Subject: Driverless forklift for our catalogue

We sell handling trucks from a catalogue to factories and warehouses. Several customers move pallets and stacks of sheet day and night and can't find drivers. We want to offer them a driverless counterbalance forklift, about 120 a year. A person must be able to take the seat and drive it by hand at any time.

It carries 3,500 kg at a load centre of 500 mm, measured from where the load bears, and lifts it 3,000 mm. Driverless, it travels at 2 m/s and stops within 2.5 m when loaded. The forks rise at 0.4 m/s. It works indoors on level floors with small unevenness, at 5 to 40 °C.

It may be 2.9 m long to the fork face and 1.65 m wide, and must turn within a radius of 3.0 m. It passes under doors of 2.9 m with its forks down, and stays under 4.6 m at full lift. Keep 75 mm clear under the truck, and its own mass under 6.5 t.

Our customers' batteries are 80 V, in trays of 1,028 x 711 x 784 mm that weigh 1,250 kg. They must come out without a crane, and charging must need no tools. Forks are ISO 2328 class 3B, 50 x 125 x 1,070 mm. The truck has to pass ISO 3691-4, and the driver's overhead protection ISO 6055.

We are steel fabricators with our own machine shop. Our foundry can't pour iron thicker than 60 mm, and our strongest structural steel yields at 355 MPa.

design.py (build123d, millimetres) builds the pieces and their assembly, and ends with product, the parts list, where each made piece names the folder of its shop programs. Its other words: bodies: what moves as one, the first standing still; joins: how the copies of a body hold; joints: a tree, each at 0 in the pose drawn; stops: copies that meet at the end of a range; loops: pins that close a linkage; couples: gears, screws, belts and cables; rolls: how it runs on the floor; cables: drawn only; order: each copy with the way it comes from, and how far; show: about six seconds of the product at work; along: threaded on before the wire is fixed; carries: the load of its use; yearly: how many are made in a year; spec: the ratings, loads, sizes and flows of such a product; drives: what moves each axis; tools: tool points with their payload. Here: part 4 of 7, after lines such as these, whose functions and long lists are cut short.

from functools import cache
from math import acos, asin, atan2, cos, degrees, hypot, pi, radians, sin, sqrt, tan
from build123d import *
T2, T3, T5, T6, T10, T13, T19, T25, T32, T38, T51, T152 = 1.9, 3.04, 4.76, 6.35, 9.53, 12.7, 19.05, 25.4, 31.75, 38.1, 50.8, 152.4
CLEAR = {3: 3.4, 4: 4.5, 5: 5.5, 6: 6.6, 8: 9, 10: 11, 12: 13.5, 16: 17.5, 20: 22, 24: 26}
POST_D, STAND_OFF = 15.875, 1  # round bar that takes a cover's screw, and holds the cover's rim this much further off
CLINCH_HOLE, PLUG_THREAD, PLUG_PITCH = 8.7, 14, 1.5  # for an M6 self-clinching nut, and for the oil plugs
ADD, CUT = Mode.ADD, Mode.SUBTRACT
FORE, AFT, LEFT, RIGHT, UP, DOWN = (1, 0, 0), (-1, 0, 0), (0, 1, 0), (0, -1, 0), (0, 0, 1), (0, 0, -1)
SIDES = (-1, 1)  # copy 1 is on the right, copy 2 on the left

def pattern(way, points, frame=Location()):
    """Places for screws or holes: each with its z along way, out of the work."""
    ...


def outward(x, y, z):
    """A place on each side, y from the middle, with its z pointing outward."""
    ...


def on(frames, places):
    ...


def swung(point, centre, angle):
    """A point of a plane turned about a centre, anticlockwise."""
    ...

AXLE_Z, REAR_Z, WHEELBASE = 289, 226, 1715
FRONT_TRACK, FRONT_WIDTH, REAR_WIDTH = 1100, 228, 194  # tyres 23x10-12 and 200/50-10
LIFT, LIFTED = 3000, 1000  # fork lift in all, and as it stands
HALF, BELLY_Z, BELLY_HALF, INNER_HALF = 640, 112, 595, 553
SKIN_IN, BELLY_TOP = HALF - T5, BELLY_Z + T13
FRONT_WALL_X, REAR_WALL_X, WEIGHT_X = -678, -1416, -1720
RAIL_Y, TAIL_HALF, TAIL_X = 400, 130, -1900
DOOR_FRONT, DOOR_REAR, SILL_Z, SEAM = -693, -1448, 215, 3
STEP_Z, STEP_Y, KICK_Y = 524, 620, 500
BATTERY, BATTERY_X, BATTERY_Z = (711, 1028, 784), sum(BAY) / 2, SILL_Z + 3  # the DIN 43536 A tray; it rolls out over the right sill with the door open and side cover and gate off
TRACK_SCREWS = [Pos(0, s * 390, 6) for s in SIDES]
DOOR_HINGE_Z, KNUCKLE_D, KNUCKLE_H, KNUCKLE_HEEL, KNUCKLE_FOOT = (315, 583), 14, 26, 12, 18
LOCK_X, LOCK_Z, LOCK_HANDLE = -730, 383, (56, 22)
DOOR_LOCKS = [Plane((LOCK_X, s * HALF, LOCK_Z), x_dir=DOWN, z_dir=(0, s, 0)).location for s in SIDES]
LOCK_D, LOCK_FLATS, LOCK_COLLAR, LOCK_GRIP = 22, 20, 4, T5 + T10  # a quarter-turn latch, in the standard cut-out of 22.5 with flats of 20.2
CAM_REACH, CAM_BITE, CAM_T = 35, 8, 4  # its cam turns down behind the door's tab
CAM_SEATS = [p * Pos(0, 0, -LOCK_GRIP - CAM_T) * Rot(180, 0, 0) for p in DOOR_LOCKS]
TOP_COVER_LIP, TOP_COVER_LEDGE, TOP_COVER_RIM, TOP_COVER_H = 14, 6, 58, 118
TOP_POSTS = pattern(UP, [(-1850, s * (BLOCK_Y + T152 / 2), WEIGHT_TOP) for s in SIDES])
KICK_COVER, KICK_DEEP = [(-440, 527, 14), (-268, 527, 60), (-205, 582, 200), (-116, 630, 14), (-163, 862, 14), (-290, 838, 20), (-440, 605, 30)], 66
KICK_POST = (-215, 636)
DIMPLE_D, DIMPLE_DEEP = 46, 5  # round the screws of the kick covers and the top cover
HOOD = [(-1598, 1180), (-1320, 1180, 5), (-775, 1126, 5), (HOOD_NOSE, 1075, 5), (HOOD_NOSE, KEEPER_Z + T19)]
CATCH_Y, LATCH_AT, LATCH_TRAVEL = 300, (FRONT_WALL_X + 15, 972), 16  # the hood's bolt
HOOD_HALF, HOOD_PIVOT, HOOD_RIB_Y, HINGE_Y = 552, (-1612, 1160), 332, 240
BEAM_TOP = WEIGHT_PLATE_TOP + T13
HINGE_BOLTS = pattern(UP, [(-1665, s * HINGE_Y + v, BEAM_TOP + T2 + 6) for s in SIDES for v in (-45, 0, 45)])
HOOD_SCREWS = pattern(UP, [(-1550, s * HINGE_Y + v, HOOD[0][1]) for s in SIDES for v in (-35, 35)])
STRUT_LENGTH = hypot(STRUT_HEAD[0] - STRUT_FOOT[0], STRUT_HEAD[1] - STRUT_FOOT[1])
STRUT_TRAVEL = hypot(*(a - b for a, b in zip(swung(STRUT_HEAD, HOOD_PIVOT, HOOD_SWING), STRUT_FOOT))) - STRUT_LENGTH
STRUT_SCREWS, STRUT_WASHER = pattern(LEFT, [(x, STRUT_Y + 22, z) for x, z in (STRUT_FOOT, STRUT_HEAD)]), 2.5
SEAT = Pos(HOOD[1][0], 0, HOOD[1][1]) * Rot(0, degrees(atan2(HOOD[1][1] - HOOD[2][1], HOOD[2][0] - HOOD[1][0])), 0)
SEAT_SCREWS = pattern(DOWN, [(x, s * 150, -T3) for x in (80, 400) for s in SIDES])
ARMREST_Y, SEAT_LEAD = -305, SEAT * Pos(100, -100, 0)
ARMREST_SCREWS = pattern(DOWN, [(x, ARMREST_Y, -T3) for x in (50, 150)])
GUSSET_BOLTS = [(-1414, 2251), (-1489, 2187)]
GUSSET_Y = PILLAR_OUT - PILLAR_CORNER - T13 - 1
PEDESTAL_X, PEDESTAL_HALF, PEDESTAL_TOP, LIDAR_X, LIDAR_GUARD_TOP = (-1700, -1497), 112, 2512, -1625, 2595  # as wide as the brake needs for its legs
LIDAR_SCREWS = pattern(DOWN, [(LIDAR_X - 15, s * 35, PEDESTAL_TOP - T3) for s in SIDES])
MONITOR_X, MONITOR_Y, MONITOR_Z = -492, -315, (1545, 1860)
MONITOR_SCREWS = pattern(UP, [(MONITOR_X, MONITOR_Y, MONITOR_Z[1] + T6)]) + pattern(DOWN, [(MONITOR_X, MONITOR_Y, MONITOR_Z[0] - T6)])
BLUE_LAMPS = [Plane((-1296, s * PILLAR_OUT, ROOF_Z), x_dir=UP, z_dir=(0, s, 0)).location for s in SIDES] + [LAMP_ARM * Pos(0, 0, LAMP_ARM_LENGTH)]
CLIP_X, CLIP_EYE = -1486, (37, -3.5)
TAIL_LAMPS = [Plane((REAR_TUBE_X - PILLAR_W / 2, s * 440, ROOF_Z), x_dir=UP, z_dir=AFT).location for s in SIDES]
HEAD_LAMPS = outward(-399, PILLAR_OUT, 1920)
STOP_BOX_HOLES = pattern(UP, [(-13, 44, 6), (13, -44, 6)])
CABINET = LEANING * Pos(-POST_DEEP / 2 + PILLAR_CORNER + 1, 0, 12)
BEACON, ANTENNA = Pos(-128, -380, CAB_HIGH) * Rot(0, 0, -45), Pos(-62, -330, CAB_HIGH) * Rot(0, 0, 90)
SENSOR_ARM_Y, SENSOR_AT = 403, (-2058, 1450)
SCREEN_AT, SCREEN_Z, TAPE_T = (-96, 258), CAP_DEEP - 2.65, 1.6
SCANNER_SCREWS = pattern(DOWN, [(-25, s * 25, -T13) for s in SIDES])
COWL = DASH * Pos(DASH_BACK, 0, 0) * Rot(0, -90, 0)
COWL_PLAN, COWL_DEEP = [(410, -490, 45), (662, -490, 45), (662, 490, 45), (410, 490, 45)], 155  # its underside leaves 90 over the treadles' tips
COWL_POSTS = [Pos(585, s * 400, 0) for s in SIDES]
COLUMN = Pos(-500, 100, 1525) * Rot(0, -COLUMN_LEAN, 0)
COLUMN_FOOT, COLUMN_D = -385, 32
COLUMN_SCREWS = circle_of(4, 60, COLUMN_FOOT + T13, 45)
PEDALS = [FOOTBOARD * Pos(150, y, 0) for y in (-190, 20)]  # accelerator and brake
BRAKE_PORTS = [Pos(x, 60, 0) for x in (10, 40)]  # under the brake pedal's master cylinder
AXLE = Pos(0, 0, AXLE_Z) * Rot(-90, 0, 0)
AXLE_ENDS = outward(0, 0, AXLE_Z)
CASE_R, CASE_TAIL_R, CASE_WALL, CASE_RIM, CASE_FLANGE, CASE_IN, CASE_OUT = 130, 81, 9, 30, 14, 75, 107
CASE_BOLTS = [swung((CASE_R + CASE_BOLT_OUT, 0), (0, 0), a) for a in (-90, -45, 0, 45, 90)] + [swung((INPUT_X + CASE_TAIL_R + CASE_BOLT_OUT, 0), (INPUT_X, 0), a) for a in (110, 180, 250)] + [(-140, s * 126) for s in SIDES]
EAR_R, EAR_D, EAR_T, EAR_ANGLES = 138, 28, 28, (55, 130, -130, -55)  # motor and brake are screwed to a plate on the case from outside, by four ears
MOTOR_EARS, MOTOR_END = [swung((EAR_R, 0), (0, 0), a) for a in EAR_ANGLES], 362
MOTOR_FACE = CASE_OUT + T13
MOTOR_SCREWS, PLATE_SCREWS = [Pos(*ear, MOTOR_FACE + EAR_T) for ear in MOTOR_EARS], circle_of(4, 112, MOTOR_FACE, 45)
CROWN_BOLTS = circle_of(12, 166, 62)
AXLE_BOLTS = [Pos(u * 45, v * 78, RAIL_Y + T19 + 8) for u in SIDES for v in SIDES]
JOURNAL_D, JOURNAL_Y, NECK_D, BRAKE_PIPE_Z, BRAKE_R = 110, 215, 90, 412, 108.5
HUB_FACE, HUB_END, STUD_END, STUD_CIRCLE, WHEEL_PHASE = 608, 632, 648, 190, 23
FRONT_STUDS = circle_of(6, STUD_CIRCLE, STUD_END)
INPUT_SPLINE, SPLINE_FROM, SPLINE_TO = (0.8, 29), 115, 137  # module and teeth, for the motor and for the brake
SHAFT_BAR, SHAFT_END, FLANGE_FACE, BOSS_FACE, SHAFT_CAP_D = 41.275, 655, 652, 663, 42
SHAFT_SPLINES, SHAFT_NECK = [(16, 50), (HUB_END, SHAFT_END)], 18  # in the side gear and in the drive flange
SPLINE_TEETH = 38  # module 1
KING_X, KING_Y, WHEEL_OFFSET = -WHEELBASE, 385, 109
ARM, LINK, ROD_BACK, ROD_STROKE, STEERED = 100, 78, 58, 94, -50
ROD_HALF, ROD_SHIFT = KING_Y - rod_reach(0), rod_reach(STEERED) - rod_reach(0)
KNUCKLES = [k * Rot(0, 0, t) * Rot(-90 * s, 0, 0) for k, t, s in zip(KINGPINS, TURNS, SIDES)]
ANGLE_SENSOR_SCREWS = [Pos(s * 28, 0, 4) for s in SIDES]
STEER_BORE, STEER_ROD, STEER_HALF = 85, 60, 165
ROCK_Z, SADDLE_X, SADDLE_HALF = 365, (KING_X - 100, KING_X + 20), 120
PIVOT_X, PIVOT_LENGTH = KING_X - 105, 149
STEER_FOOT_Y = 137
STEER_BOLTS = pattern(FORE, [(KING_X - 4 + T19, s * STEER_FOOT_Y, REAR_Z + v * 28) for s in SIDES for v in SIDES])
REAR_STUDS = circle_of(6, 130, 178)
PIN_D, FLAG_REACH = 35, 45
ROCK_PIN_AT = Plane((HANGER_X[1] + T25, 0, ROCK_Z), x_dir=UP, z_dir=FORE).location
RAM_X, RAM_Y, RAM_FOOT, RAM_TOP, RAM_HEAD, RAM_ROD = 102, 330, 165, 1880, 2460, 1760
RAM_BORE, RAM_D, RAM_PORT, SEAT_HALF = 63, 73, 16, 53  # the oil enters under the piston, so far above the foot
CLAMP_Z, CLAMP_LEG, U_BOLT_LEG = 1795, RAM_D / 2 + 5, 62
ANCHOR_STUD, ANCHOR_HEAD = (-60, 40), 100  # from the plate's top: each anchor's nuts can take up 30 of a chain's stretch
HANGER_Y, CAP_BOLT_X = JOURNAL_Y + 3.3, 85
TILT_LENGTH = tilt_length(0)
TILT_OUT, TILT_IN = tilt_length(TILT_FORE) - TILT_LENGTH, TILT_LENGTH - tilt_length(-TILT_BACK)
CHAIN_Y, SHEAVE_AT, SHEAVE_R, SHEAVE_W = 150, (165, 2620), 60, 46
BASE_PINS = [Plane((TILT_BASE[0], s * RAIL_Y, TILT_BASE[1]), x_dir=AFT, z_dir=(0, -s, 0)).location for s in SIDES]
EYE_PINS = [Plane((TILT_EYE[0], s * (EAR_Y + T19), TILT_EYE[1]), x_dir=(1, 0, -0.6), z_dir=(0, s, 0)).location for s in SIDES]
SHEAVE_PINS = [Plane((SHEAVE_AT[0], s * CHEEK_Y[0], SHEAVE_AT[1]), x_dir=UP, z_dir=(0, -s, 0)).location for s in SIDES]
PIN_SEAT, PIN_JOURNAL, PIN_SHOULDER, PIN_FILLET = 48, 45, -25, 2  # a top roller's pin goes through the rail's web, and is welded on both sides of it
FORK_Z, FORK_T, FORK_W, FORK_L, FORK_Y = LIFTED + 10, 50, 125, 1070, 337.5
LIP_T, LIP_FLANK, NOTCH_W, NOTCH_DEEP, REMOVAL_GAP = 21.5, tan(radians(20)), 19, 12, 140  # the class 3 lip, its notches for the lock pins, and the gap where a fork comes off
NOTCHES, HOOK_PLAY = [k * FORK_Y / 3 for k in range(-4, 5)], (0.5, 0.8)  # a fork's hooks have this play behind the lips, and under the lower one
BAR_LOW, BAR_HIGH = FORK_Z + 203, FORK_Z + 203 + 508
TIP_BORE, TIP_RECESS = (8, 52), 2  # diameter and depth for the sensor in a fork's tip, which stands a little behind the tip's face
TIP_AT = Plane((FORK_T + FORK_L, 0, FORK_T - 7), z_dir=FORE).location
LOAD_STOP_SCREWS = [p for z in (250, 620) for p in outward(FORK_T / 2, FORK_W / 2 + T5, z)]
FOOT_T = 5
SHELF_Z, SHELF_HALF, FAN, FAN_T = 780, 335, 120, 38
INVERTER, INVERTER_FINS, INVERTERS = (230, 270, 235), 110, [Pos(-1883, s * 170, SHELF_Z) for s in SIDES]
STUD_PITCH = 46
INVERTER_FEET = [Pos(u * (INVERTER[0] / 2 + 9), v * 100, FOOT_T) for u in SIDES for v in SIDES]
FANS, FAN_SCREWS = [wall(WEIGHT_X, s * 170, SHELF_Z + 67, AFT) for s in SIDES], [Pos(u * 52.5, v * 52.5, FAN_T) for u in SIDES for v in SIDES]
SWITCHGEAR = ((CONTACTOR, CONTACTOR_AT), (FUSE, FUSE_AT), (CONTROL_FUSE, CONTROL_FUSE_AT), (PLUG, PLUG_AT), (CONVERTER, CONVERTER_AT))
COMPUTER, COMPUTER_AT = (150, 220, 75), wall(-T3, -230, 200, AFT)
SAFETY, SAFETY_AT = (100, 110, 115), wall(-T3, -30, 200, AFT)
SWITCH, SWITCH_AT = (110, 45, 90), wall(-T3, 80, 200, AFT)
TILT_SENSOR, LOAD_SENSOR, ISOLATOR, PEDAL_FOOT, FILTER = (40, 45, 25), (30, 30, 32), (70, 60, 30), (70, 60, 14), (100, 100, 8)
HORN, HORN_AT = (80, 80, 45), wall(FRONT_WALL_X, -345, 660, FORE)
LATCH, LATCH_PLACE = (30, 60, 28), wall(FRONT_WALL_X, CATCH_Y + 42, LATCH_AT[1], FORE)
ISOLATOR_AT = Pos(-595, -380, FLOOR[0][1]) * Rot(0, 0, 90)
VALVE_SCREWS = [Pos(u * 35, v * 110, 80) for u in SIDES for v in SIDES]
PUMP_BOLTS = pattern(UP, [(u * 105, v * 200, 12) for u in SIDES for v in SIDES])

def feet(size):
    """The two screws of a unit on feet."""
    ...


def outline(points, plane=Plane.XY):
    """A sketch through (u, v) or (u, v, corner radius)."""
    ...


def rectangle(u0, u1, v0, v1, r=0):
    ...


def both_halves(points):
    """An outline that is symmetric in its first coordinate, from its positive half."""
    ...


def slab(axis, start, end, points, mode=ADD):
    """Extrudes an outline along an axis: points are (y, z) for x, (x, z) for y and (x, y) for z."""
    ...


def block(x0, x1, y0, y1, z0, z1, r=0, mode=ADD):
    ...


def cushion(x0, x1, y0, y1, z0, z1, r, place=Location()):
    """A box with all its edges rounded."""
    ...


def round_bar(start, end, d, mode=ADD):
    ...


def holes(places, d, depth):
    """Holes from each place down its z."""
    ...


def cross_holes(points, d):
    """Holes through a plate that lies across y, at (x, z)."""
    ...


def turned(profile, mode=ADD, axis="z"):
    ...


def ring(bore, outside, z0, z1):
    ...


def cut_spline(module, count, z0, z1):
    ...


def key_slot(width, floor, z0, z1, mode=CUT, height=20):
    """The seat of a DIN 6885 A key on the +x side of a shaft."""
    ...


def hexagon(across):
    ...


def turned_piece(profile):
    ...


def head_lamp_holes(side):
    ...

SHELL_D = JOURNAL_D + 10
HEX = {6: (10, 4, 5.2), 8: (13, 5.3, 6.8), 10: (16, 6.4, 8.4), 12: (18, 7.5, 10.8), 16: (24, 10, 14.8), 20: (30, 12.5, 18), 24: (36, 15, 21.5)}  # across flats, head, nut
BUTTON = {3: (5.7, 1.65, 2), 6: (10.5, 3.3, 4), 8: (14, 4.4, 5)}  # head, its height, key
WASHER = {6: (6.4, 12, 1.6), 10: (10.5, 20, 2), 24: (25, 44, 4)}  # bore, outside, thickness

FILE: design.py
SOCKET = {4: (7, 3), 5: (8.5, 4), 6: (10, 5), 8: (13, 6), 10: (16, 8), 12: (18, 10), 16: (24, 14)}  # head, key


@cache
def fastener(name):
    """A catalogue screw, stud, nut, washer or dowel, by its name."""
    kind, size = name.split()
    d, length = (*map(int, size.lstrip("M").split("x")), 0)[:2]
    with BuildPart() as p:
        if kind == "ISO2338":
            turned([(0, 0), (d / 2, 0, 0.8), (d / 2, length, 0.8), (0, length)])
        elif kind == "ISO7089":
            ring(*WASHER[d][:2], 0, WASHER[d][2])
        elif kind == "CLINCH":
            turned([(d / 2, -0.9), (CLINCH_HOLE / 2, -0.9), (CLINCH_HOLE / 2, 0), (5.5, 0), (5.5, 4), (d / 2, 4)])
        elif kind in ("ISO4032", "ISO4035"):
            high = HEX[d][2] if kind == "ISO4032" else d / 2
            slab("z", 0, high, hexagon(HEX[d][0]))
            holes([Pos(0, 0, high)], d, high)
        else:
            turned([(0, -length), (d / 2, -length, min(0.6, 0.12 * d)), (d / 2, 0), (0, 0)])
        if kind == "ISO4017":
            slab("z", 0, HEX[d][1], hexagon(HEX[d][0]))
        elif kind == "ISO4762":
            turned([(0, 0), (SOCKET[d][0] / 2, 0), (SOCKET[d][0] / 2, d, d / 12), (0, d)])
            slab("z", 0.45 * d, d, hexagon(SOCKET[d][1]), CUT)
        elif kind == "ISO7380":
            head, high, key = BUTTON[d]
            turned([(0, 0), (head / 2, 0), (head / 2, 0.15 * high), (0.42 * head, 0.55 * high), (0.24 * head, high), (0, high)])
            slab("z", 0.35 * high, high, hexagon(key), CUT)
        elif kind == "ISO4026":
            slab("z", -0.6 * d, 0, hexagon(d / 2), CUT)
    return p.part


def plain_ring(bore, outside, width, edge=0.5):
    """A bearing's ring, a bush or a seal, on z = 0."""
    return turned_piece([(r, z, edge) if edge else (r, z) for r, z in ((bore / 2, 0), (outside / 2, 0), (outside / 2, width), (bore / 2, width))])


def taper_cone(bore, outside, width):
    """The inner ring of a taper roller bearing with its rollers, the large end on z = 0."""
    race = (bore + outside) / 4
    return turned_piece([(bore / 2, 0, 1), (race + 3, 0), (race - 1, width), (bore / 2, width, 1)])


def taper_cup(bore, outside, width):
    race = (bore + outside) / 4 + 0.03
    return turned_piece([(race + 3, 0), (outside / 2, 0, 1), (outside / 2, width, 1), (race - 1, width)])


def parallel_key(width, high, length):
    with BuildPart() as p:
        key_slot(width, 0, 0, length, ADD, high)
    return p.part


def lock_nut(thread, outside, high):
    with BuildPart() as p:
        turned([(thread / 2, 0), (outside / 2 - 3, 0), (outside / 2, 3), (outside / 2, high), (thread / 2, high)])
        with PolarLocations(outside / 2, 4):
            Box(5, 7, 3 * high, mode=CUT)
    return p.part


def half_shell():
    bore, seat, rim = JOURNAL_D / 2 + 0.06, SHELL_D / 2, SHELL_D / 2 + 6
    with BuildPart() as p:
        turned([(bore, -3), (rim, -3), (rim, 0), (seat, 0), (seat, T38), (rim, T38), (rim, T38 + 3), (bore, T38 + 3)])
        split(bisect_by=Plane.XZ, keep=Keep.TOP)
    return p.part


def mast_roller(d, bore, wide, deep, end):
    """A combined roller: its tread takes the load, the pad on its end the side thrust. The pad is shimmed to the welded mast."""
    return turned_piece([(bore / 2, 0, PIN_FILLET + 0.5), (d / 2, 0, 2), (d / 2, wide, 2), (22, wide), (20, end), (0, end), (0, deep), (bore / 2, deep)])


def u_bolt():
    """Round a lift cylinder's barrel, with its legs toward -x."""
    with BuildPart() as p:
        revolve(Plane.YZ * Pos(-CLAMP_LEG, 0) * Face(Wire.make_circle(5)), Axis.Z, 180)
        for s in SIDES:
            round_bar((0, s * CLAMP_LEG, 0), (-U_BOLT_LEG, s * CLAMP_LEG, 0), 10)
    return p.part


def grease_nipple():
    with BuildPart() as p:
        turned([(0, -5), (3, -5, 0.5), (3, 3), (2.2, 4.5), (2.2, 6), (3.25, 7), (3.25, 8.5), (2, 10), (0, 10)])
        slab("z", 0, 3, hexagon(7))
    return p.part

def shaft_cap():
    """Closes a drive flange, and keeps the half shaft in."""
    r = SHAFT_CAP_D / 2 + 0.045
    return turned_piece([(0, SHAFT_END), (r, SHAFT_END, 1), (r, BOSS_FACE), (r - 1.5, BOSS_FACE), (r - 1.5, SHAFT_END + 1.5), (0, SHAFT_END + 1.5)])


def pulley_hub():
    """A cup that is screwed onto the end of the right sheave's pin."""
    return turned_piece([(PIN_D / 2, -8, 0.5), (28, -8), (28, -6.2), (25, -6.2), (25, 6.2), (28, 6.2), (28, 13, 1), (CLEAR[8] / 2, 13), (CLEAR[8] / 2, 9), (PIN_D / 2, 9)])


def pulley_wheel():
    return turned_piece([(25.05, -6), (65, -6), (65, -3.5), (SHEAVE_R - 2.6, -3), (SHEAVE_R - 2.6, 3), (65, 3.5), (65, 6), (25.05, 6)])


def oil_plug(head):
    """With a seal under its collar."""
    with BuildPart() as p:
        turned([(0, -12), (PLUG_THREAD / 2, -12, 0.8), (PLUG_THREAD / 2, 0), (9.5, 0), (9.5, head, 0.5), (0, head)])
        slab("z", head - 7, head, hexagon(6), CUT)
    return p.part


def grommet(hole, wall):
    """Pushed into a hole from above z = 0; it is a little larger than the hole, and its lip closes behind the wall."""
    r = hole / 2
    return turned_piece([(r - 2.5, -wall - 2), (r - 0.5, -wall - 2), (r + 0.9, -wall), (r + 0.3, -wall), (r + 0.3, 0), (r + 3, 0), (r + 3, 2.5, 1), (r - 2.5, 2.5, 0.8)])


def door_knuckle():
    """Half of a weld-on hinge, with its foot toward +x and +y; its heel stops the open door."""
    with BuildPart() as p:
        slab("z", -KNUCKLE_H / 2, KNUCKLE_H / 2, [(2, -4), (KNUCKLE_HEEL, -KNUCKLE_HEEL), (KNUCKLE_FOOT, 0), (KNUCKLE_FOOT, KNUCKLE_D / 2), (KNUCKLE_D / 2, KNUCKLE_D / 2), (2, 4)])
        ring(6.2, KNUCKLE_D - 0.6, -KNUCKLE_H / 2, KNUCKLE_H / 2)
        holes([Pos(0, 0, KNUCKLE_H / 2)], 6.2, KNUCKLE_H)
    return p.part


def door_pin():
    return turned_piece([(0, -2 * KNUCKLE_H - 1), (3.05, -2 * KNUCKLE_H - 1, 0.8), (3.05, 0), (5.5, 0), (5.5, 3, 1), (0, 3)])


# ---------------------------------------------------------------- bought: running gear
def tyre(r, seat, width, lugs, rim_r, rim_z):
    """A solid tyre with staggered lugs, 2.5 % under its rim's seat; the rim's flange lies in its outer side."""
    half, seat = width / 2, 0.975 * seat
    with BuildPart() as p:
        revolve(outline([(seat, -half + 12), (seat + 30, -half, 20), (r - 32, -half, 30), (r, -half + 20, 14), (r, half - 20, 14), (r - 32, half, 30), (rim_r + 22, half), (rim_r + 16, half - 4), (rim_r + 2, half - 4), (rim_r + 2, rim_z), (seat, rim_z)], Plane.XZ), Axis.Z)
        groove = Solid.extrude(outline([(r - 16, 18), (r + 2, 6), (r + 2, half + 2), (r - 34, half + 2), (r - 16, half - 26)], Plane.XZ.offset(-9)), (0, -18, 0))
        add([Rot(0, 0, 360 * (k + n / 2) / lugs) * Rot(180 * n, 0, 0) * groove for k in range(lugs) for n in (0, 1)], mode=CUT)
    return p.part


def front_tyre():
    return tyre(AXLE_Z, 152.4, FRONT_WIDTH, 22, 203, 98)


def rear_tyre():
    return tyre(REAR_Z, 127, REAR_WIDTH, 18, 148, 84)


def front_rim():
    middle = FRONT_TRACK / 2
    with BuildPart() as p:
        turned([(146, middle - 102), (152.4, middle - 102), (152.4, middle + 98), (203, middle + 98), (203, middle + 112, 3), (192, middle + 112, 3), (188, middle + 104), (150, middle + 104), (128, HUB_FACE + 20), (73.3, HUB_FACE + 20), (73.3, HUB_FACE + 8), (146, HUB_FACE + 8)])
        holes(FRONT_STUDS, CLEAR[20], 40)
    return p.part


def rear_rim():
    middle = WHEEL_OFFSET
    with BuildPart() as p:
        turned([(121, middle - 85), (127, middle - 85), (127, middle + 84), (148, middle + 84), (148, middle + 93, 2), (121, middle + 93, 3), (114, 156), (44.3, 156), (44.3, 146), (121, 146)])
        holes(REAR_STUDS, CLEAR[16], 40)
    return p.part


def hub_cap():
    return turned_piece([(32, 150), (34.015, 150), (34.015, 158), (37, 158), (37, 161), (33, 161), (28, 176, 3), (0, 176), (0, 174), (26.5, 174), (32, 158)])


def brake_drum():
    with BuildPart() as p:
        turned([(130, 431), (139, 431), (139, HUB_FACE + 8, 3), (73.3, HUB_FACE + 8), (73.3, HUB_FACE), (130, HUB_FACE)])
        holes(FRONT_STUDS, CLEAR[20], 50)
    return p.part


def brake_plate():
    """Back plate with two shoes and a wheel cylinder between each pair of their ends."""
    low = RAIL_Y + T19
    with BuildPart() as p:
        ring(NECK_D + 2, 282, low, low + 8)
        ring(226, 259, low + 8, low + 85)
        block(-30, 30, -140, 140, low + 8, low + 85, mode=CUT)
        for s in SIDES:
            round_bar((-36, s * 114, low + 40), (36, s * 114, low + 40), 16)
        holes(AXLE_BOLTS, CLEAR[20], 8)
    return p.part


def differential_case():
    with BuildPart() as p:
        turned([(21, -98), (30, -98, 1), (30, -75), (35, -75), (35, -62), (50, -62, 3), (50, -15), (69.98, -15, 1), (69.98, 52), (95, 52), (95, 62), (35, 62), (35, 75), (30, 75), (30, 98, 1), (21, 98), (21, 50), (42, 50), (42, -50), (21, -50)])
        round_bar((0, -45, 0), (0, 45, 0), 18)
        round_bar((0, 0, -12.9), (0, 0, 12.9), 42)  # thrust block between the side gears
        for s in SIDES:
            add(Solid.make_cone(14, 22, 16, Plane((0, s * 24, 0), z_dir=(0, s, 0))))
        holes(CROWN_BOLTS, CLEAR[10], 10)
    return p.part


def side_gear():
    with BuildPart() as p:
        turned([(0, 13), (21, 13), (23, 15), (41.9, 25), (41.9, 49.9), (0, 49.9)])
        cut_spline(1, SPLINE_TEETH, *SHAFT_SPLINES[0])
    return p.part


def ears(start):
    """The four lugs of the motor's or the brake's flange, and the recess in its face."""
    with Locations(*[Rot(0, 0, a) for a in EAR_ANGLES]):
        add(Solid.extrude(outline([(start, -EAR_D / 2), (EAR_R + EAR_D / 2, -EAR_D / 2, EAR_D / 2), (EAR_R + EAR_D / 2, EAR_D / 2, EAR_D / 2), (start, EAR_D / 2)], Plane.XY.offset(MOTOR_FACE)), (0, 0, EAR_T)))
    holes(MOTOR_SCREWS, CLEAR[10], EAR_T)
    turned([(45, MOTOR_FACE), (67, MOTOR_FACE), (67, MOTOR_FACE + 11), (45, MOTOR_FACE + 11)], CUT)


def motor_stator():
    front, rear = MOTOR_FACE + EAR_T, MOTOR_END - 25
    with BuildPart() as p:
        turned([(18.1, 103), (20.96, 103, 1), (20.96, MOTOR_FACE), (128, MOTOR_FACE, 4), (128, front), (122, front), (122, rear), (128, rear), (128, MOTOR_END, 8), (0, MOTOR_END), (0, MOTOR_END - 8), (18.1, MOTOR_END - 8), (18.1, rear - 3), (76, rear - 3), (76, 146), (18.1, 146)])
        with Locations((0, 0, (front + rear) / 2)), PolarLocations(123.5, 24, 7.5):
            Box(8, 5, rear - front)
        slab("z", 200, 310, rectangle(-45, 45, 118, 160, 8))  # terminal box
        ears(115)
    return p.part


def motor_rotor():
    rear = MOTOR_END - 28.2
    with BuildPart() as p:
        turned([(0, SPLINE_FROM), (18, SPLINE_FROM), (18, 146.2), (30, 146.2), (30, 152), (75.3, 152), (75.3, rear - 6), (30, rear - 6), (30, rear), (18, rear), (18, MOTOR_END - 9), (0, MOTOR_END - 9)])
        cut_spline(*INPUT_SPLINE, SPLINE_FROM, SPLINE_TO)
    return p.part


def holding_brake():
    with BuildPart() as p:
        turned([(15.5, 99), (20.96, 99, 1), (20.96, MOTOR_FACE), (BRAKE_R, MOTOR_FACE, 2), (BRAKE_R, 190, 3), (30, 190), (30, 228, 3), (0, 228), (0, 192), (12, 192), (12, 165), (24, 165), (24, 150), (81, 150), (81, 134), (24, 134), (24, 122), (17, 122), (17, 115), (15.5, 115)])
        ears(BRAKE_R - 12)
    return p.part


def brake_disc():
    with BuildPart() as p:
        turned([(0, 116), (16.5, 116), (16.5, 123), (23, 123), (23, 134.3), (80, 134.3), (80, 149.7), (23, 149.7), (23, 164), (0, 164)])
        cut_spline(*INPUT_SPLINE, 116, SPLINE_TO)
        round_bar((0, 0, SPLINE_TO), (0, 0, 164), 21, CUT)
    return p.part


# ---------------------------------------------------------------- bought: hydraulics
def lift_barrel():
    """Stands on z = 0 with an M20 stud below."""
    top, low = RAM_TOP - RAM_FOOT, RAM_HEAD - LIFTED / 2 - RAM_FOOT - RAM_ROD
    with BuildPart() as p:
        turned([(0, -46), (10, -46, 1), (10, 0), (RAM_D / 2, 0, 2), (RAM_D / 2, top, 2), (22.55, top), (22.55, low + 60 + LIFT / 2), (RAM_BORE / 2, low + 60 + LIFT / 2), (RAM_BORE / 2, low), (6, low), (6, RAM_PORT - 7), (0, RAM_PORT - 7)])
        round_bar((0, 0, RAM_PORT), (-RAM_D, 0, RAM_PORT), 11, CUT)
    return p.part


def lift_rod():
    with BuildPart() as p:
        turned([(0, -RAM_ROD), (RAM_BORE / 2 - 0.05, -RAM_ROD), (RAM_BORE / 2 - 0.05, 60 - RAM_ROD), (22.5, 60 - RAM_ROD), (22.5, 0, 1), (0, 0)])
        holes([Location()], 16, 34)
    return p.part


def cylinder_eye(z, neck):
    """Bushed, with its grease nipple opposite the neck."""
    round_bar((0, -18, z), (0, 18, z), 70)
    block(-22, 22, -18, 18, min(z, neck), max(z, neck))
    round_bar((0, 0, z), (0, 0, z + (46 if z > neck else -46)), 7)
    round_bar((0, -19, z), (0, 19, z), PIN_D + 0.1, CUT)


PISTON_AT = 290


def tilt_barrel():
    """80 bore, along z from its base eye."""
    with BuildPart() as p:
        turned([(0, 60), (48, 60, 5), (48, 432, 3), (20.05, 432), (20.05, PISTON_AT + 50 + TILT_OUT), (40, PISTON_AT + 50 + TILT_OUT), (40, PISTON_AT - TILT_IN), (0, PISTON_AT - TILT_IN)])
        cylinder_eye(0, 62)
        for z in (215, 405):
            round_bar((-42, 0, z), (-60, 0, z), 24)  # ports
    return p.part


def tilt_rod():
    with BuildPart() as p:
        turned([(0, PISTON_AT), (39.95, PISTON_AT), (39.95, PISTON_AT + 50), (20, PISTON_AT + 50), (20, TILT_LENGTH - 115), (23, TILT_LENGTH - 115, 2), (23, TILT_LENGTH - 60, 2), (0, TILT_LENGTH - 60)])
        round_bar((27, -20, TILT_LENGTH - 95), (27, 20, TILT_LENGTH - 95), 22)  # pinch bolt of the adjustable eye
        cylinder_eye(TILT_LENGTH, TILT_LENGTH - 64)
    return p.part


def steer_barrel():
    """Along y, with its feet toward +x."""
    room, gland, outside = ROD_STROKE + 15, STEER_ROD / 2 + 0.05, STEER_BORE / 2 + 6.5
    with BuildPart() as p:
        turned([(gland, -STEER_HALF), (outside, -STEER_HALF, 3), (outside, STEER_HALF, 3), (gland, STEER_HALF), (gland, room), (STEER_BORE / 2, room), (STEER_BORE / 2, -room), (gland, -room)], axis="y")
        for s in SIDES:
            block(ROD_BACK - 26, ROD_BACK - 4, s * STEER_FOOT_Y - 18, s * STEER_FOOT_Y + 18, -44, 44)
        holes([Pos(ROD_BACK - KING_X, 0, -REAR_Z) * b for b in STEER_BOLTS], 16, T19 + 19)
    return p.part


def steer_rod():
    """Thick, as the slanting links push it sideways."""
    end, r, piston = ROD_HALF - 55, STEER_ROD / 2, STEER_BORE / 2 - 0.05
    with BuildPart() as p:
        turned([(0, -end), (r, -end, 2), (r, -15), (piston, -15), (piston, 15), (r, 15), (r, end, 2), (0, end)], axis="y")
        for s in SIDES:
            slab("z", -T19 / 2, T19 / 2, both_halves([(24, s * end), (18, s * ROD_HALF)]))
            round_bar((0, s * ROD_HALF, -T19 / 2), (0, s * ROD_HALF, T19 / 2), 36.2)
        holes([Pos(0, s * ROD_HALF, 10) for s in SIDES], 20.1, 20)
    return p.part


def pump_unit():
    """Motor on feet, with the gear pump on its left end."""
    with BuildPart() as p:
        block(-120, 120, -220, 220, 0, 12, 10)
        block(-60, 60, -140, 140, 12, 40)
        round_bar((0, -175, 130), (0, 175, 130), 220)
        slab("y", 175, 320, rectangle(-55, 55, 65, 195, 28))
        block(-45, 45, -110, -10, 232, 268, 8)
        holes(PUMP_BOLTS, CLEAR[12], 12)
    return p.part


def valve_block():
    with BuildPart() as p:
        block(-50, 50, -135, 135, 0, 85, 4)
        for k in range(-3, 4):  # coils: enable, lift, lower, and tilt and steering each way
            round_bar((0, 38 * k, 85), (0, 38 * k, 155), 34)
        block(48, 78, -60, 60, 8, 78, 4)  # their driver
        holes(VALVE_SCREWS, CLEAR[8], 80)
        holes(on([Pos(0, 0, 5)], VALVE_SCREWS), 15, 5)
    return p.part


def return_filter():
    with BuildPart() as p:
        feet_of(FILTER)
        turned([(0, -170), (34, -170, 4), (34, 0), (46, 0), (46, 52, 6), (0, 52)])
    return p.part


def breather():
    return turned_piece([(0, -20), (16.8, -20, 1), (16.8, 0), (20, 0), (20, 22), (36, 22, 2), (36, 58, 8), (0, 58)])


def steering_unit():
    with BuildPart() as p:
        block(-38, 38, -40, 40, COLUMN_FOOT - 82, COLUMN_FOOT, 10)
        holes([Pos(0, 0, COLUMN_FOOT)], COLUMN_D, 35)
        holes(COLUMN_SCREWS, 8, T13 + 18)
    return p.part


def column_tube():
    with BuildPart() as p:
        turned([(0, COLUMN_FOOT - 35), (COLUMN_D / 2, COLUMN_FOOT - 35, 1), (COLUMN_D / 2, -62), (9.05, -62), (9.05, -130), (12, -130), (12, -150), (0, -150)])
        holes(pattern(AFT, [(-COLUMN_D / 2, 0, -220)]), 6, 14)
    return p.part


def column_shaft():
    return turned_piece([(0, -149.8), (11.9, -149.8), (11.9, -130.2), (9, -130.2), (9, -25, 1), (0, -25)])


def steering_wheel():
    with BuildPart() as p:
        turned([(126, -13, 8), (154, -13, 8), (154, 13, 8), (126, 13, 8)])
        fillet(p.edges().filter_by(GeomType.CIRCLE), 6)
        turned([(9, -60), (30, -60, 4), (42, -22), (42, -8, 6), (0, -8), (0, -25), (9, -25)])
        for a in (60, 180, 300):
            round_bar((*swung((30, 0), (0, 0), a), -24), (*swung((138, 0), (0, 0), a), 0), 17)
        with Locations((25, 138, 0)):
            add(turned_piece([(0, 5), (5, 5), (5, 30), (14, 32), (23, 44), (23, 58), (14, 69), (0, 71)]))  # spinner knob
    return p.part


def strut_eye(z):
    round_bar((0, -14.8, z), (0, 6.8, z), 22)
    round_bar((0, -16, z), (0, 8, z), 12.1, CUT)


def strut_sleeve():
    """Its screw clamps it, and the gas spring's eye turns on it."""
    return turned_piece([(4.2, -22), (6, -22), (6, 0), (9, 0), (9, STRUT_WASHER), (4.2, STRUT_WASHER)])


def strut_tube():
    with BuildPart() as p:
        turned([(0, 7), (6, 7), (6, 25), (14, 25, 2), (14, 240, 2), (7.05, 240), (7.05, 120 + STRUT_TRAVEL), (12, 120 + STRUT_TRAVEL), (12, 100), (0, 100)])
        strut_eye(0)
    return p.part


def strut_rod():
    with BuildPart() as p:
        turned([(0, 105), (11.95, 105), (11.95, 120), (7, 120), (7, STRUT_LENGTH - 25), (6, STRUT_LENGTH - 25), (6, STRUT_LENGTH - 7), (0, STRUT_LENGTH - 7)])
        strut_eye(STRUT_LENGTH)
    return p.part


# ---------------------------------------------------------------- bought: forks, seat and fittings
def fork():
    """ISO 2328 class 3B; its origin is under the back of the shank."""
    # As sold, the tip sensor's lead lies potted in a groove under the blade; it is drawn from where it leaves the shank's inner side
    low, high = BAR_LOW - FORK_Z - HOOK_PLAY[1], BAR_HIGH - FORK_Z
    throat, back = -LIP_T - HOOK_PLAY[0], -44
    with BuildPart() as p:
        slab("y", -FORK_W / 2, FORK_W / 2, [(0, 0, 70), (520, 0, 2000), (FORK_T + FORK_L, FORK_T - 14, 6), (FORK_T + FORK_L, FORK_T, 6), (FORK_T, FORK_T, 20), (FORK_T, high + 38, 12), (back, high + 38, 14), (back, high - 17), (throat - 17 * LIP_FLANK, high - 17), (throat, high), (0, high), (0, low), (throat, low), (throat - 17 * LIP_FLANK, low + 17), (back, low + 17), (back, low - 34, 12), (0, low - 40)])
        holes([Pos(-LIP_T / 2, 0, high + 38)], 18.2, 38)
        holes(LOAD_STOP_SCREWS, 8, T5 + 20)
        holes([TIP_AT], *TIP_BORE)
    return p.part


def fork_lock_pin():
    return turned_piece([(0, -49), (9, -49, 2), (9, 0), (13, 0), (13, 14, 3), (0, 14)])


def fork_tip_sensor():
    """Sits in its bore in the fork's tip, and looks ahead along z."""
    d, depth = TIP_BORE
    return turned_piece([(0, -depth), (d / 2, -depth), (d / 2, -TIP_RECESS), (0, -TIP_RECESS)])


def chain_anchor():
    end, neck = ANCHOR_STUD
    with BuildPart() as p:
        turned([(0, end), (10, end, 1), (10, neck), (0, neck)])
        slab("y", -15, 15, [(-16, neck), (16, neck), (16, ANCHOR_HEAD, 14), (-16, ANCHOR_HEAD, 14)])
    return p.part


def hinge_leaf():
    """The half that is bolted to the frame, with the pin."""
    x, z = HOOD_PIVOT
    low = BEAM_TOP + T2
    with BuildPart() as p:
        block(-1700, x, -65, 65, low, low + 6)
        for y in (-65, 35.2):
            slab("y", y, y + 29.8, [(x - 11, low), (x, low), (x + 11, z - 8), (x + 11, z + 11, 10), (x - 11, z + 11, 10)])
        round_bar((x, -40, z), (x, 40, z), 10)
        holes([Pos(0, -HINGE_Y, 0) * b for b in HINGE_BOLTS[3:]], CLEAR[8], 6)
    return p.part


def hinge_flap():
    x, z = HOOD_PIVOT
    top = HOOD[0][1] - T3
    with BuildPart() as p:
        slab("y", -35, 35, [(x - 11, z - 11, 10), (x + 11, z - 11, 10), (x + 26, top - 8), (x + 26, top), (x + 12, top), (x - 11, z + 11, 8)])
        block(x + 24, -1520, -60, 60, top - 8, top, 6)
        cross_holes([HOOD_PIVOT], 10.1)
        holes([Pos(0, -HINGE_Y, 0) * b for b in HOOD_SCREWS[2:]], 8, 12)
    return p.part


def seat():
    """In the frame of the hood's slope."""
    back = Pos(60, 0, 90) * Rot(0, -13, 0)
    with BuildPart() as p:
        for s in SIDES:
            block(30, 470, s * 150 - 18, s * 150 + 18, 0, 30)
            cushion(200, 500, s * 205 - 40, s * 205 + 40, 70, 148, 34, Pos(0, 0, -20) * Rot(0, -3, 0))
            cushion(20, 135, s * 200 - 45, s * 200 + 45, 130, 380, 40, back)
            slab("y", s * 236 - 8, s * 236 + 8, [(10, 28), (190, 28), (110, 130, 30), (70, 290, 30), (0, 290, 30)])
        block(20, 520, -232, 232, 28, 52, 30)
        cushion(60, 548, -225, 225, 46, 122, 34)
        cushion(0, 82, -232, 232, -20, 385, 36, back)
        cushion(40, 76, -130, 130, 330, 440, 17, back)
        cushion(-1300, -807, 238, 292, 1472, 1517, 14, SEAT.inverse())  # its left armrest
        slab("y", 228, 244, rectangle(-10, 50, 250, 330, 20))
        holes(on([Pos(0, 0, T3)], SEAT_SCREWS), 8, 18)
    return p.part


def armrest():
    """On its linkage, with the fingertip levers at its nose; it stands level over the hood's slope."""
    # As sold, it swings up and its two steel links set its height; it is drawn clamped, in one with them
    y, level = ARMREST_Y, SEAT.inverse()
    with BuildPart() as p:
        block(25, 175, y - 22, y + 22, 0, 14, 6)
        block(40, 160, y - 12, y + 12, 14, 45)
        round_bar((70, y - 22, 24), (70, y + 22, 24), 26)  # the pivot's bolt
        with Locations(level):
            add(armrest_top())
        holes(on([Pos(0, 0, T3)], ARMREST_SCREWS), 8, 14)
    return p.part


def armrest_top():
    y = ARMREST_Y
    with BuildPart() as p:
        slab("y", y - 14, y + 14, [(-1275, 1205), (-1165, 1195), (-1165, 1290), (-1205, 1462), (-1290, 1462, 25), (-1315, 1410, 25), (-1240, 1330)])
        for (x0, z0), (x1, z1) in (((-1282, 1339), (-1081, 1378)), ((-1181, 1262), (-982, 1302))):
            slab("y", y - 30, y - 12, [(x0 - 22, z0 - 28, 20), (x1 + 22, z1 - 20, 20), (x1 + 18, z1 + 26, 20), (x0 - 26, z0 + 20, 20)])
            for x, z in ((x0, z0), (x1, z1)):
                round_bar((x, y - 38, z), (x, y + 14, z), 30)
        slab("y", y - 14, y + 14, [(-1110, 1350, 15), (-1000, 1272, 15), (-945, 1285, 15), (-940, 1400), (-900, 1440), (-1130, 1465), (-1130, 1400)])
        slab("y", y - 50, y + 50, [(-1245, 1456, 18), (-872, 1428, 10), (-862, 1400, 10), (-640, 1366, 18), (-625, 1445, 18), (-815, 1478, 30), (-838, 1514, 18), (-1245, 1527, 18)])
        round_bar((-1035, y - 22, 1348), (-1035, y, 1348), 18)
        for k in (-1, 0, 1):
            round_bar((-790, y + 28 * k, 1465), (-772, y + 28 * k, 1520), 12)
    return p.part


def armrest_button():
    return turned_piece([(0, 0), (12, 0), (12, 10), (20, 10), (20, 26, 4), (0, 26)])


def feet_of(size):
    block(-size[0] / 2 - 18, size[0] / 2 + 18, -min(size[1], 60) / 2, min(size[1], 60) / 2, 0, FOOT_T, 5)
    holes(feet(size), CLEAR[6], FOOT_T)


def unit(size, terminals=0, fins=0):
    """A housing on two feet, with terminal studs or cooling fins."""
    length, width, high = size
    with BuildPart() as p:
        feet_of(size)
        block(-length / 2, length / 2, -width / 2, width / 2, 0, high - 14 * bool(terminals or fins), 5)
        if terminals:
            with Locations((0, 0, high - 7)), GridLocations(length / terminals, 0, terminals, 1):
                Cylinder(7, 14)
        if fins:
            with Locations((0, 0, high - 7)), GridLocations(0, (width - 16) / (fins - 1), 1, fins):
                Box(length - 10, 4, 14)
    return p.part


def pedal():
    # As sold, the treadle swings on a sprung pivot in its base; it is drawn at rest, in one with the base
    with BuildPart() as p:
        feet_of(PEDAL_FOOT)
        block(-35, 35, -30, 30, 0, 24, 5)
        slab("y", -12, 12, [(0, 20), (32, 20), (75, 62), (55, 66)])
        slab("y", -40, 40, [(-28, 24), (-18, 20), (135, 92, 4), (128, 104, 4)])
    return p.part


def brake_pedal():
    """With its master cylinder and reservoir beside the treadle."""
    y = BRAKE_PORTS[0].position.Y
    with BuildPart() as p:
        add(pedal())
        block(-35, 35, 0, y, 0, 18)
        block(-35, 60, y - 16, y + 16, 0, 32, 6)
        round_bar((-14, y, 32), (-14, y, 66), 30)
    return p.part


def isolator():
    with BuildPart() as p:
        feet_of(ISOLATOR)
        block(-35, 35, -30, 30, 0, 24, 10)
        turned([(0, 24), (10, 24), (10, 38), (26, 38, 2), (26, 54, 6), (0, 54)])
    return p.part


def inverter():
    """On a finned heat sink that the air passes along x; studs B+, B-, U, V and W."""
    length, width, high = INVERTER
    with BuildPart() as p:
        block(-length / 2, length / 2, -width / 2, width / 2, 0, FOOT_T)
        for foot in INVERTER_FEET[:2]:
            block(-length / 2 - 18, length / 2 + 18, foot.position.Y - 20, foot.position.Y + 20, 0, FOOT_T, 5)
        block(-length / 2, length / 2, -width / 2, width / 2, INVERTER_FINS, high - 14, 5)
        with Locations((0, 0, INVERTER_FINS / 2)), GridLocations(0, 12, 1, 21):
            Box(length, 2, INVERTER_FINS)
        with Locations((0, 0, high - 7)), GridLocations(STUD_PITCH, 0, 5, 1):
            Cylinder(13, 14)
        holes(INVERTER_FEET, CLEAR[6], FOOT_T)
    return p.part


def fan():
    """With its finger guard on z = 0; the blades aren't drawn"""
    with BuildPart() as p:
        block(-FAN / 2, FAN / 2, -FAN / 2, FAN / 2, 0, FAN_T, 6)
        turned([(25, 0), (FAN / 2 - 4, 0), (FAN / 2 - 4, FAN_T), (25, FAN_T)], CUT)
        for d in (62, 78, 94):
            ring(d, d + 4, 0, 2)
        block(-FAN / 2 + 1, FAN / 2 - 1, -2, 2, 0, 4)
        holes(FAN_SCREWS, CLEAR[4], FAN_T)
    return p.part


def horn():
    with BuildPart() as p:
        feet_of(HORN)
        turned([(0, 0), (22, 0), (HORN[0] / 2, 18), (HORN[0] / 2, 32, 2), (28, 32), (28, HORN[2], 4), (0, HORN[2])])
    return p.part


BOLT_Z = LATCH_AT[0] - FRONT_WALL_X


def bolt_housing():
    half = LATCH[1] / 2
    with BuildPart() as p:
        add(unit(LATCH))
        round_bar((0, -half, BOLT_Z), (0, half, BOLT_Z), 12.1, CUT)
        round_bar((0, 6 - LATCH_TRAVEL, BOLT_Z), (0, 10, BOLT_Z), 16.2, CUT)
    return p.part


def hood_bolt():
    """Along y, with its knob at the rear end."""
    knob = -LATCH[1] / 2 - 2
    with BuildPart() as p:
        turned([(0, knob - 20), (12.5, knob - 20, 3), (12.5, knob - 10, 2), (6, knob - 8), (6, 6), (8, 6), (8, 10), (6, 10), (6, 45, 2), (0, 45)], axis="y")
    return p.part


def latch_housing():
    """The recess in its collar lets the handle's lug make a quarter turn."""
    with BuildPart() as p:
        ring(12.1, LOCK_D, 0.1 - LOCK_GRIP, 0)
        block(-LOCK_FLATS / 2, LOCK_FLATS / 2, -LOCK_FLATS / 2, LOCK_FLATS / 2, -LOCK_GRIP, 0, mode=Mode.INTERSECT)
        ring(12.1, 28, 0, LOCK_COLLAR)
        revolve(outline(rectangle(0, 10, 1, LOCK_COLLAR), Plane.XZ), Axis.Z, 180, mode=CUT)
    return p.part


def latch_handle():
    (length, width), seat = LOCK_HANDLE, LOCK_COLLAR + 0.1
    with BuildPart() as p:
        block(-length / 2, length / 2, -width / 2, width / 2, seat, seat + 4, 8)
        block(-length / 2, length / 2, -4, 4, seat + 4, seat + 16, 3)
        round_bar((0, 0, -LOCK_GRIP), (0, 0, seat), 12)
        revolve(outline(rectangle(0, 9.8, 1.2, seat), Plane.XZ), Axis.Z, 90)
        block(-4, 4, -4, 4, 0.2 - LOCK_GRIP - CAM_T, -LOCK_GRIP)
        holes([DOOR_LOCKS[0].inverse() * CAM_SEATS[0]], 6, 12)
    return p.part


def latch_cam():
    """Its flanks are bevelled, so that it rides up on the tab."""
    with BuildPart() as p:
        slab("x", -10, CAM_REACH, both_halves([(10, -LOCK_GRIP - CAM_T), (10, -LOCK_GRIP - 1.5), (5, -LOCK_GRIP)]))
        block(-10, CAM_REACH, -10, 10, -LOCK_GRIP - CAM_T, -LOCK_GRIP, 5, Mode.INTERSECT)
        block(-4.05, 4.05, -4.05, 4.05, -LOCK_GRIP - CAM_T, -LOCK_GRIP, mode=CUT)
    return p.part


def latch_nut():
    with BuildPart() as p:
        slab("z", -T5 - 5, -T5, hexagon(27))
        holes([Pos(0, 0, -T5)], LOCK_D, 5)
    return p.part


def roller_track():
    high = BATTERY_Z - BELLY_TOP
    with BuildPart() as p:
        slab("y", -500, 500, both_halves([(38, 0), (38, high - 12), (32, high - 12), (32, 6)]))
        for k in range(8):
            round_bar((-33, 130 * (k - 3.5), high - 25), (33, 130 * (k - 3.5), high - 25), 50)
        holes(TRACK_SCREWS, CLEAR[10], 6)
    return p.part


def battery():
    """DIN 43536 A: forty cells with insulated links; its charging socket is behind the right door."""
    length, width, high = BATTERY
    with BuildPart() as p:
        block(-length / 2, length / 2, -width / 2, width / 2, 0, high, 8)
        block(8 - length / 2, length / 2 - 8, 8 - width / 2, width / 2 - 8, high - 45, high, mode=CUT)
        with Locations((0, 0, high - 35)), GridLocations(length / 5 - 4, width / 8 - 3, 5, 8):
            Box(length / 5 - 12, width / 8 - 11, 20)
            Cylinder(16, 50)
        holes([place for s in SIDES for place in outward(s * 207, width / 2, high - 25)], 28, 8)  # lifting eyes
        slab("y", -width / 2 - 50, -width / 2, rectangle(-265, -135, 300, 385, 6))
    return p.part


def lidar():
    with BuildPart() as p:
        turned([(0, 0), (51.5, 0, 1), (51.5, 18), (49, 18), (49, 56), (51.5, 56), (51.5, 72, 4), (0, 72)])
        holes([Pos(-LIDAR_X, 0, T3 - PEDESTAL_TOP) * s for s in LIDAR_SCREWS], 6, 12)
    return p.part


def scanner():
    """Head down, looking along +x, on a foot that holds its housing over it."""
    with BuildPart() as p:
        turned([(0, 0), (50, 0), (50, 8), (34, 10), (42, 56), (0, 56)])
        block(-50, -18, -38, 38, 0, 56, 8)
        block(-52, 48, -44, 44, 56, 106, 8)
        round_bar((-20, 0, 106), (-20, 0, 122), 22)
        holes(on([Pos(0, 0, T13)], SCANNER_SCREWS), 6, 12)
    return p.part


def rear_sensor():
    """With its bracket; the origin is at its screw, and it looks along -x."""
    with BuildPart() as p:
        slab("y", -3, 3, [(14, -12, 8), (14, 12, 8), (-55, 44), (-55, 20)])
        slab("y", -24, 24, [(-44, 22, 5), (-48, 54, 5), (-112, 46, 5), (-108, 2, 5)])
        round_bar((-106, 0, 24), (-132, 0, 21), 40)
        cross_holes([(0, 0)], CLEAR[8])
    return p.part


def beacon_base():
    with BuildPart() as p:
        feet_of((100, 30))
        turned([(0, 0), (16, 0), (16, 14), (51, 18, 3), (51, 50), (0, 50)])
    return p.part


def beacon_lens():
    with BuildPart() as p:
        revolve(outline([(0, 50), (50, 50), (48, 152, 42), (0, 152)], Plane.XZ), Axis.Z)
    return p.part


def antenna():
    with BuildPart() as p:
        feet_of((22, 22))
        turned([(0, 0), (10, 0), (10, 22), (7, 26), (7, 60), (11, 90), (11, 172, 4), (0, 172)])
    return p.part


def blue_lamp():
    """Its tab lies on z = 0 with the screw at the origin; x is up."""
    with BuildPart() as p:
        block(-13, 45, -16, 16, 0, 4, 8)
        with Locations((47, 0, 0)):
            add(turned_piece([(0, 0), (22, 0), (37, 22), (37, 56, 3), (31, 56), (20, 63), (0, 66)]))
        holes([Pos(0, 0, 4)], CLEAR[6], 4)
    return p.part


def tail_lamp():
    with BuildPart() as p:
        block(-75, 16, -50, 50, 0, 4, 8)
        block(-75, -16, -50, 50, 4, 38, 8)
        holes([Pos(0, 0, 4)], CLEAR[6], 4)
    return p.part


def head_lamp(side):
    """With its bracket on the pillar's outer face; x is forward, z outward."""
    with BuildPart() as p:
        block(-26, 70, -44, 44, 0, 4, 6)
        slab("x", 66, 102, rectangle(-44, 44, -90, 6, 14))
        holes(head_lamp_holes(side), CLEAR[6], 4)
    return p.part


def stop_box():
    with BuildPart() as p:
        block(-36, 36, -58, 58, 0, 42, 7)
        with Locations((0, 0, 42)), GridLocations(56, 100, 2, 2):  # the heads of its lid's screws
            Cylinder(3.5, 2)
        holes(STOP_BOX_HOLES, CLEAR[5], 6)
        holes(on([Pos(0, 0, 36)], STOP_BOX_HOLES), 10, 36)
    return p.part


def key_box():
    """A stop box with the key switch for driverless or manual mode under its button."""
    with BuildPart() as p:
        add(stop_box())
        round_bar((0, -24, 42), (0, -24, 52), 26)
        block(-1, 1, -32, -16, 52, 66)
    return p.part


def stop_button():
    return turned_piece([(0, 42), (11, 42), (11, 54), (20, 54), (20, 62, 2), (12, 68), (0, 69)])


def monitor():
    with BuildPart() as p:
        cushion(MONITOR_X - 32, MONITOR_X + 32, MONITOR_Y - 110, MONITOR_Y + 110, *MONITOR_Z, 6)
        slab("x", MONITOR_X - 32, MONITOR_X - 30, rectangle(MONITOR_Y - 92, MONITOR_Y + 92, MONITOR_Z[0] + 22, MONITOR_Z[1] - 22), CUT)
        for z in (1616, 1699, 1792):  # buttons on its bezel
            round_bar((MONITOR_X, MONITOR_Y - 99, z), (MONITOR_X - 40, MONITOR_Y - 99, z), 12)
        for z in (1572, 1699):  # the heads of its case's screws
            round_bar((MONITOR_X + 20, MONITOR_Y, z), (MONITOR_X + 20, MONITOR_Y - 112, z), 8)
        holes(MONITOR_SCREWS, 8, T6 + 14)
    return p.part


def screen_tape():
    """Behind the screen, where it takes up what the formed cap strays."""
    with BuildPart() as p:
        block(-60, 60, -56, 56, -TAPE_T, 0, 4)
        holes([Location()], 24, TAPE_T)
    return p.part


def side_screen():
    with BuildPart() as p:
        block(-62, 62, -58, 58, 0, 9, 5)
        block(-54, 54, -48, 50, 8, 9, mode=CUT)
        block(-18, 18, -74, -50, 0, 5, 4)
        with Locations((0, -66, 5)), GridLocations(11, 0, 3, 1):  # status lamps
            Cylinder(3, 3)
    return p.part

def cable_clip():
    """Its tab lies on z = 0; x is up, and its eye stands over the bow."""
    up, out = CLIP_EYE
    with BuildPart() as p:
        block(-12, up, -6, 6, 0, 3)
        round_bar((up, -6, out), (up, 6, out), 13)
        round_bar((up, -6, out), (up, 6, out), 6.4, CUT)
    return p.part


def angle_sensor():
    """Closes the top of a kingpin boss, 2 over the diametral magnet on the pin's end."""
    with BuildPart() as p:
        turned([(0, -5), (20.85, -5, 0.5), (20.85, 0), (34, 0), (34, 4), (22, 4), (22, 14, 2), (0, 14)])
        holes(ANGLE_SENSOR_SCREWS, CLEAR[5], 4)
    return p.part


# ---------------------------------------------------------------- assembly
def along(frames, *heights):
    return [f * Pos(0, 0, z) for f in frames for z in heights]


def facing(y):
    """Places for a cover's right and left piece, drawn in side view, with their rims y from the middle."""
    return [Pos(0, s * y, 0) * Rot(90, 0, 0) for s in SIDES]


def behind(screws, under):
    """Places on the far side of the sheet that screws go into, so far under their heads."""
    return [s * Pos(0, 0, -under - T3) * Rot(180, 0, 0) for s in screws]


DOOR_HINGES = [Pos(DOOR_REAR - KNUCKLE_D / 2, s * (HALF + KNUCKLE_D / 2), z) for s in SIDES for z in DOOR_HINGE_Z]
DOOR_KNUCKLES = [h * Pos(0, 0, u * KNUCKLE_H / 2) * Rot(180 * (h.position.Y > 0), 180 * (u < 0), 0) for h in DOOR_HINGES for u in SIDES]
KICK_POSTS = outward(KICK_POST[0], KICK_Y + T5, KICK_POST[1])
CASE_HALVES = AXLE_ENDS
FRONT_BEARINGS = on(AXLE_ENDS, [Pos(0, 0, 495), Pos(0, 0, 613) * Rot(180, 0, 0)])
REAR_BEARINGS = on(KNUCKLES, [Pos(0, 0, 60), Pos(0, 0, 144) * Rot(180, 0, 0)])
CASE_BOLT_PLACES = on([AXLE], [Pos(*b, CASE_FLANGE + T6 * (b in CASE_BOLTS[2:4])) for b in CASE_BOLTS])  # two hold the scanner's bracket
CASE_NUT_PLACES = on([AXLE], [Pos(*b, -CASE_FLANGE) * Rot(180, 0, 0) for b in CASE_BOLTS])
ROCK_BUSHES = [Plane((x, 0, ROCK_Z), z_dir=FORE).location for x in (PIVOT_X, PIVOT_X + PIVOT_LENGTH - 30)]
SHELLS = [p * Rot(0, 0, turn) for turn in (0, 180) for p in [Pos(0, y, AXLE_Z) * Rot(90, 0, 0) for y in (-HANGER_Y, HANGER_Y + T38)]]
SHEAVES = outward(SHEAVE_AT[0], CHAIN_Y, SHEAVE_AT[1])
RAMS = [Pos(RAM_X, s * RAM_Y, 0) for s in SIDES]
FLAGGED = BASE_PINS + EYE_PINS + SHEAVE_PINS + [ROCK_PIN_AT]
GUSSET_PLACES = [p for x, z in GUSSET_BOLTS for p in outward(x, GUSSET_Y + T13, z)]
REAR_SENSORS = [Pos(SENSOR_AT[0], s * (SENSOR_ARM_Y + T13 + 3), SENSOR_AT[1]) for s in SIDES]
SENSOR_SCREWS = outward(SENSOR_AT[0], SENSOR_ARM_Y + T13 + 6, SENSOR_AT[1])
LAMP_SCREWS = along(BLUE_LAMPS + TAIL_LAMPS, 4) + [p * h for p, s in zip(HEAD_LAMPS, SIDES) for h in head_lamp_holes(s)]
COLUMN_COVER_SCREW = pattern(AFT, [(-26, 0, -220)], COLUMN)
COVER_FACE_SCREWS = along(along(KICK_POSTS, KICK_DEEP - DIMPLE_DEEP) + along(on([COWL], COWL_POSTS), COWL_DEEP) + along(TOP_POSTS, TOP_COVER_H - DIMPLE_DEEP), STAND_OFF)
SWITCHGEAR_SCREWS = [at * f for size, at in SWITCHGEAR for f in feet(size)]
CONTROL_SCREWS = [CABINET * at * f for size, at in ((COMPUTER, COMPUTER_AT), (SAFETY, SAFETY_AT), (SWITCH, SWITCH_AT)) for f in feet(size)]
SIGNAL_SCREWS = on([CABINET * BEACON], feet((100,))) + on([CABINET * ANTENNA], feet((22,)))
PEDAL_SCREWS = on(PEDALS, feet(PEDAL_FOOT)) + on([ISOLATOR_AT], feet(ISOLATOR))
